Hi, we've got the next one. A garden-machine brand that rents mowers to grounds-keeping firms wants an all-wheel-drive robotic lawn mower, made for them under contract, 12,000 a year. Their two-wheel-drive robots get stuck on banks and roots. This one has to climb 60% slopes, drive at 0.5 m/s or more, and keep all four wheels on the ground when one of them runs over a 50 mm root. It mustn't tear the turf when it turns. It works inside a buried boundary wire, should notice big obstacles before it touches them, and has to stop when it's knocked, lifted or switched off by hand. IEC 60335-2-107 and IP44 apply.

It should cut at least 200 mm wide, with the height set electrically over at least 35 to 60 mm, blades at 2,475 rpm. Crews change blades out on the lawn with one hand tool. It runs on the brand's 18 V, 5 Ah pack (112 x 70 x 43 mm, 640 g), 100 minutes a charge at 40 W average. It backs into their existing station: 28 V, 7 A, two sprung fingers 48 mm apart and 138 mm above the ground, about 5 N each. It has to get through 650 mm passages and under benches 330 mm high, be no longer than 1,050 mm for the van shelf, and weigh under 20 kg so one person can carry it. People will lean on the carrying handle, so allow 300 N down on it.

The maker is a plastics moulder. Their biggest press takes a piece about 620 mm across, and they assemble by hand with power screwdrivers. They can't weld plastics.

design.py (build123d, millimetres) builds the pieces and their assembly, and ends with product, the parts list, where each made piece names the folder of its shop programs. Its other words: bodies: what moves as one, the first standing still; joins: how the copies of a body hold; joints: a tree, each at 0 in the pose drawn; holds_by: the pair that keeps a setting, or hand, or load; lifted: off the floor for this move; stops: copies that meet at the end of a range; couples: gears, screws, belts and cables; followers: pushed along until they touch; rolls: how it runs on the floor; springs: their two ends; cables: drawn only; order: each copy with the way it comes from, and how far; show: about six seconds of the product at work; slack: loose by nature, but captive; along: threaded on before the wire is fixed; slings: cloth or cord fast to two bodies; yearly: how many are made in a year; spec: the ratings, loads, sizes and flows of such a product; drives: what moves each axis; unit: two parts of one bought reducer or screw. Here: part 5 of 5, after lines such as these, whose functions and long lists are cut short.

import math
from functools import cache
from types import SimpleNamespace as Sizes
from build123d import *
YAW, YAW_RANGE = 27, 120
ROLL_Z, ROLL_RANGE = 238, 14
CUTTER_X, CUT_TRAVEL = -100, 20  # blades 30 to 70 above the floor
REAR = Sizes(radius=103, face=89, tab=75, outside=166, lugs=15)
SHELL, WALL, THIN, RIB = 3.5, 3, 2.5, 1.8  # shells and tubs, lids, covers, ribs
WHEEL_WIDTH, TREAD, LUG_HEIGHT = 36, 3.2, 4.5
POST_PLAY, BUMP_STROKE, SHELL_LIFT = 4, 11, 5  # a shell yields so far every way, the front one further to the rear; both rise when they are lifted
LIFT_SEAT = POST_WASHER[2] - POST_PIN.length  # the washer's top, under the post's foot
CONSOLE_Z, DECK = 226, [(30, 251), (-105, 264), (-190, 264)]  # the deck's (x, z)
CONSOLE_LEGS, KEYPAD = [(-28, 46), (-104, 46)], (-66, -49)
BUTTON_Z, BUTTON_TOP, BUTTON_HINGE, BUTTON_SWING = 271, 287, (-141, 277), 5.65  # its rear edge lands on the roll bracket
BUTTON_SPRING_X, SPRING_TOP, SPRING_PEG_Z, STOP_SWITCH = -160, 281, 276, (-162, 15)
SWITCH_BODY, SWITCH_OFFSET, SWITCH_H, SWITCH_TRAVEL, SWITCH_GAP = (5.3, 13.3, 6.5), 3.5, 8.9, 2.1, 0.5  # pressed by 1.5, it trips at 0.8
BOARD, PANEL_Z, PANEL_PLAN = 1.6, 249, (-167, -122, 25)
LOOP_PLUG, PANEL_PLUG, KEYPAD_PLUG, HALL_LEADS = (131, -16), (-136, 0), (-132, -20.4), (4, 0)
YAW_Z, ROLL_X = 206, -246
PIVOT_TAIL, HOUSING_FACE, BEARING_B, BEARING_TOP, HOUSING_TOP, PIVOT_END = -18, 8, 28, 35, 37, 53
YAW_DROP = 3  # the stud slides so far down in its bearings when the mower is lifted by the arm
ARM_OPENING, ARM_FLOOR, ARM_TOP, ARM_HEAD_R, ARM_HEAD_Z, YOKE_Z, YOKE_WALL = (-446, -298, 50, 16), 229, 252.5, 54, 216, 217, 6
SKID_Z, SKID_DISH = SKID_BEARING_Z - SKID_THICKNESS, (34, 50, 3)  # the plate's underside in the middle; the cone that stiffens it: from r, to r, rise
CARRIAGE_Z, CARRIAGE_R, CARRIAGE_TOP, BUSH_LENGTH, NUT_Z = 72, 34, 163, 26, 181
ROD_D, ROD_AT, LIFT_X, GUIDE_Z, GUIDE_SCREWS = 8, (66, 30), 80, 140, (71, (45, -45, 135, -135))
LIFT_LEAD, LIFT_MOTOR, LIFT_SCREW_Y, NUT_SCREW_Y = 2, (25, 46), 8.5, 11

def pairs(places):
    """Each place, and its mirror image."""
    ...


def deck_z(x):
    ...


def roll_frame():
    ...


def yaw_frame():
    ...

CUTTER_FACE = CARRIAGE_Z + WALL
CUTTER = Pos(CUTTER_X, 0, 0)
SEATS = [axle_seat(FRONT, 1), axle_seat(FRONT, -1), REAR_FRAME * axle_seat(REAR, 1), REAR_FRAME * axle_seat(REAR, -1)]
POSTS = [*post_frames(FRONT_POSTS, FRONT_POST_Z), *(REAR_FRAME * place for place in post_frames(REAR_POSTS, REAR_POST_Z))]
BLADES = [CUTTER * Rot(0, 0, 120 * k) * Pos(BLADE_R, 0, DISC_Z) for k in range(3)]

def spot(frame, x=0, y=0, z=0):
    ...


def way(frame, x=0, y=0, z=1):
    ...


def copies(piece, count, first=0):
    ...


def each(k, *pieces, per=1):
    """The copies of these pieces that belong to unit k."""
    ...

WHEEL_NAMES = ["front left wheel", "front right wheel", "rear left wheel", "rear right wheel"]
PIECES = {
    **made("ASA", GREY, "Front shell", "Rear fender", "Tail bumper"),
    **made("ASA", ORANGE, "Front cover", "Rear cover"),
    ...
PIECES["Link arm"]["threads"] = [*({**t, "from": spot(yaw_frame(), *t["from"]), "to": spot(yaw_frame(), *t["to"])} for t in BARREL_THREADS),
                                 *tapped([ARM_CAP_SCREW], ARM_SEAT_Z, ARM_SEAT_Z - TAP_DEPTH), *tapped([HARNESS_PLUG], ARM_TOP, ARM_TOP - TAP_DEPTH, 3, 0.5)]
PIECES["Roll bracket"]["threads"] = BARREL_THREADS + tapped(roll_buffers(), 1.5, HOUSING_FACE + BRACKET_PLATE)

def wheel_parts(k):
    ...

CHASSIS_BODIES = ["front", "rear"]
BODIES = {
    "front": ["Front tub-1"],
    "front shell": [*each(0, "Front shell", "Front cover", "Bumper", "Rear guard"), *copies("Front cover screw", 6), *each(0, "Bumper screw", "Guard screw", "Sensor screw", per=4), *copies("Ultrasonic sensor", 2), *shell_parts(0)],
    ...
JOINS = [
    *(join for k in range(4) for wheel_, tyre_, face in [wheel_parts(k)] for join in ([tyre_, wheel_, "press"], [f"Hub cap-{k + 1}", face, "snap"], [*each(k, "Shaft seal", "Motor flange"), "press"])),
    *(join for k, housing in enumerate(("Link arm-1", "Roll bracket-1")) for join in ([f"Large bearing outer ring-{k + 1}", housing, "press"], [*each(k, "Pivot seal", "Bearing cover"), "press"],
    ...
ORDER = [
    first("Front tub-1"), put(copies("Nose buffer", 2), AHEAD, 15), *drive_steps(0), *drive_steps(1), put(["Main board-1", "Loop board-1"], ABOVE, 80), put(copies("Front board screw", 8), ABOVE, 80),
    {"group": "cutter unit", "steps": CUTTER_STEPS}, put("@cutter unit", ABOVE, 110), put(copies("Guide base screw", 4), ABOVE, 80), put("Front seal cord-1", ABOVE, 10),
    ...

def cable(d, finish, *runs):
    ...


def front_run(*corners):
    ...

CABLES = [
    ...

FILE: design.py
    cable(0.4, "white plastic", front_run((*KEYPAD, deck_z(KEYPAD[0])), (*KEYPAD, 253), (-92, -33, 253), (KEYPAD_PLUG[0], -33, PANEL_Z - 1), (KEYPAD_PLUG[0], KEYPAD_PLUG[1] - 3, PANEL_Z - 1))),
]


def driven(yaw, distance):
    """The rear body is steered by the difference between its wheels."""
    ahead, steer = math.degrees(distance / REAR.radius), yaw * (REAR.outside - WHEEL_WIDTH / 2) / REAR.radius
    return {"rear yaw": yaw, "roll": distance, "rear left wheel": round(ahead - steer), "rear right wheel": round(ahead + steer)}


product = {
    "name": "Articulated all-wheel-drive robotic lawn mower",
    "yearly": 12000,
    "pieces": PIECES,
    "bodies": BODIES,
    "joins": JOINS,
    "joints": [
        {"name": "arm roll", "type": "hinge", "on": "front", "moves": "arm", "at": spot(roll_frame(), z=BEARING_B), "axis": [1, 0, 0], "range": [-ROLL_RANGE, ROLL_RANGE], "holds_by": "load", "lifted": True},  # uneven ground moves it, by lifting one wheel
        {"name": "rear yaw", "type": "hinge", "on": "arm", "moves": "yaw rings", "at": spot(yaw_frame(), z=BEARING_B), "axis": [0, 0, 1], "range": [-YAW_RANGE - YAW, YAW_RANGE - YAW]},
        {"name": "rear drop", "type": "slide", "on": "yaw rings", "moves": "rear", "at": spot(yaw_frame(), z=BEARING_B), "axis": [0, 0, 1], "range": [-YAW_DROP, 0], "lifted": True},
        *({"name": f"{name} shell lift", "type": "slide", "on": name, "moves": f"{name} shell", "at": spot(POSTS[4 * k]), "axis": [0, 0, 1], "range": [0, SHELL_LIFT]} for k, name in enumerate(CHASSIS_BODIES)),
        *({"name": name, "type": "hinge", "on": name.split()[0], "moves": name, "at": spot(SEATS[k]), "axis": way(SEATS[k], z=(-1) ** k)} for k, name in enumerate(WHEEL_NAMES)),
        {"name": "cutting height", "type": "slide", "on": "front", "moves": "carriage", "at": spot(CUTTER, *ROD_AT, CARRIAGE_TOP), "axis": [0, 0, 1], "range": [-CUT_TRAVEL, CUT_TRAVEL]},
        {"name": "lead screw", "type": "hinge", "on": "front", "moves": "lead screw", "at": spot(CUTTER, LIFT_X, 0, GUIDE_Z), "axis": [0, 0, 1]},
        {"name": "cutting disc", "type": "hinge", "on": "carriage", "moves": "disc", "at": spot(CUTTER, z=CUTTER_FACE), "axis": [0, 0, -1]},
        *({"name": f"blade {k + 1}", "type": "hinge", "on": "disc", "moves": f"blade {k + 1}", "at": spot(place, z=-1), "axis": [0, 0, 1], "slack": True} for k, place in enumerate(BLADES)),
        {"name": "skid plate", "type": "hinge", "on": "disc", "moves": "skid plate", "at": spot(CUTTER, z=SKID_Z), "axis": [0, 0, 1]},
        {"name": "stop button", "type": "hinge", "on": "front", "moves": "stop button", "at": [BUTTON_HINGE[0], 0, BUTTON_HINGE[1]], "axis": [0, -1, 0], "range": [0, BUTTON_SWING]},
        *({"name": f"stop switch {k + 1}", "type": "slide", "on": "front", "moves": f"stop switch {k + 1}", "at": [x, y, PANEL_Z + BOARD + SWITCH_BODY[2]], "axis": [0, 0, 1], "range": [-SWITCH_TRAVEL, 0]}
          for k, (x, y) in enumerate(pairs([STOP_SWITCH]))),
    ],
    "stops": [
        *({"joint": "rear yaw", "at": side * YAW_RANGE - YAW, "between": ["Link arm-1", f"Stop buffer-{k}"]} for side, k in ((-1, 1), (1, 2))),
        *({"joint": "arm roll", "at": side * ROLL_RANGE, "between": ["Link arm-1", f"Stop buffer-{k}"]} for side, k in ((-1, 3), (1, 4))),
        {"joint": "rear drop", "at": 0, "between": ["Pivot shaft-1", "Large bearing inner ring-1"]}, {"joint": "rear drop", "at": -YAW_DROP, "between": ["Angle magnet-1", "Small bearing inner ring-1"]},
        *({"joint": f"{name} shell lift", "at": at, "between": each(4 * k, piece, "Post holder")} for k, name in enumerate(CHASSIS_BODIES) for at, piece in ((0, "Shell post"), (SHELL_LIFT, "Post washer"))),
        {"joint": "cutting height", "at": -CUT_TRAVEL, "between": ["Cutter carriage-1", "Guide base-1"]}, {"joint": "cutting height", "at": CUT_TRAVEL, "between": ["Cutter carriage-1", "Guide bridge-1"]},
        {"joint": "stop button", "at": 0, "between": ["Stop button-1", "Console hood-1"]}, {"joint": "stop button", "at": BUTTON_SWING, "between": ["Stop button-1", "Roll bracket-1"]},
    ],
    "couples": [{"follows": "lead screw", "drive": "cutting height", "ratio": -360 / LIFT_LEAD, "between": ["Lead screw-1", "Lead nut-1"], "unit": True}],
    "followers": [{"joint": f"stop switch {k}", "between": [f"Stop switch plunger-{k}", "Stop button-1"], "toward": 1} for k in (1, 2)],
    "drives": [
        *({"joint": name, "by": each(k, "Wheel gearmotor", "Wheel shaft"), "rated": 5, "peak": 10, "speed": 350} for k, name in enumerate(WHEEL_NAMES)),
        {"joint": "cutting height", "by": ["Height gearmotor-1", "Height shaft-1"], "rated": 100, "peak": 250, "speed": 3},
        {"joint": "cutting disc", "by": ["Cutter motor-1", "Cutter shaft-1"], "rated": 0.18, "peak": 0.45, "speed": 14850},
    ],

    "rolls": {"along": [1, 0, 0], "wheels": [[name, wheel_parts(k)[1]] for k, name in enumerate(WHEEL_NAMES[:2])]},
    "slings": [["Bellows-1", "front", "carriage"], *([name, "front", "stop button"] for name in copies("Peg boot", 2))],  # rubber boots, fast to both bodies, that fold between them
    "springs": [{"copy": "Button spring-1", "from": ["front", [BUTTON_SPRING_X, 0, DECK[-1][1]]], "to": ["stop button", [BUTTON_SPRING_X, 0, SPRING_TOP]]},
                *({"copy": f"Lift spring-{k + 1}", "from": [f"{CHASSIS_BODIES[k // 4]} shell", spot(post, z=LIFT_SEAT)], "to": [CHASSIS_BODIES[k // 4], spot(post, z=-WALL)]} for k, post in enumerate(POSTS))],
    "cables": CABLES,
    "order": ORDER,
    "show": [
        {"move": {**driven(-YAW, 0), "cutting height": -15}, "seconds": 1},
        {"move": {**driven(-YAW, 600), "cutting disc": 2160}, "seconds": 2, "steady": True},
        {"move": {**driven(-60, 600), "cutting height": 15, "cutting disc": 3600}, "seconds": 1.3},  # the controller steers by 35 degrees at most
        {"move": {**driven(6, 600), "cutting disc": 5040}, "seconds": 1.5},
        {"move": {"arm roll": 8, "cutting disc": 5760}, "seconds": 0.6},
        {"move": {"arm roll": 0, "stop button": BUTTON_SWING}, "seconds": 0.6},
    ],
    "spec": {"grams": 17300, "size": [None, 550, 290], "volts": 18, "watts": 40, "ip": 44, "run_hours": 1.67, "use": "outdoor", "rpm": 2475,
             "loads": [{"on": "Link arm-1", "newtons": 300, "way": [0, 0, -1], "at": [ROLL_X - 30, 0, ARM_FLOOR]}]},  # someone leans on the handle
}
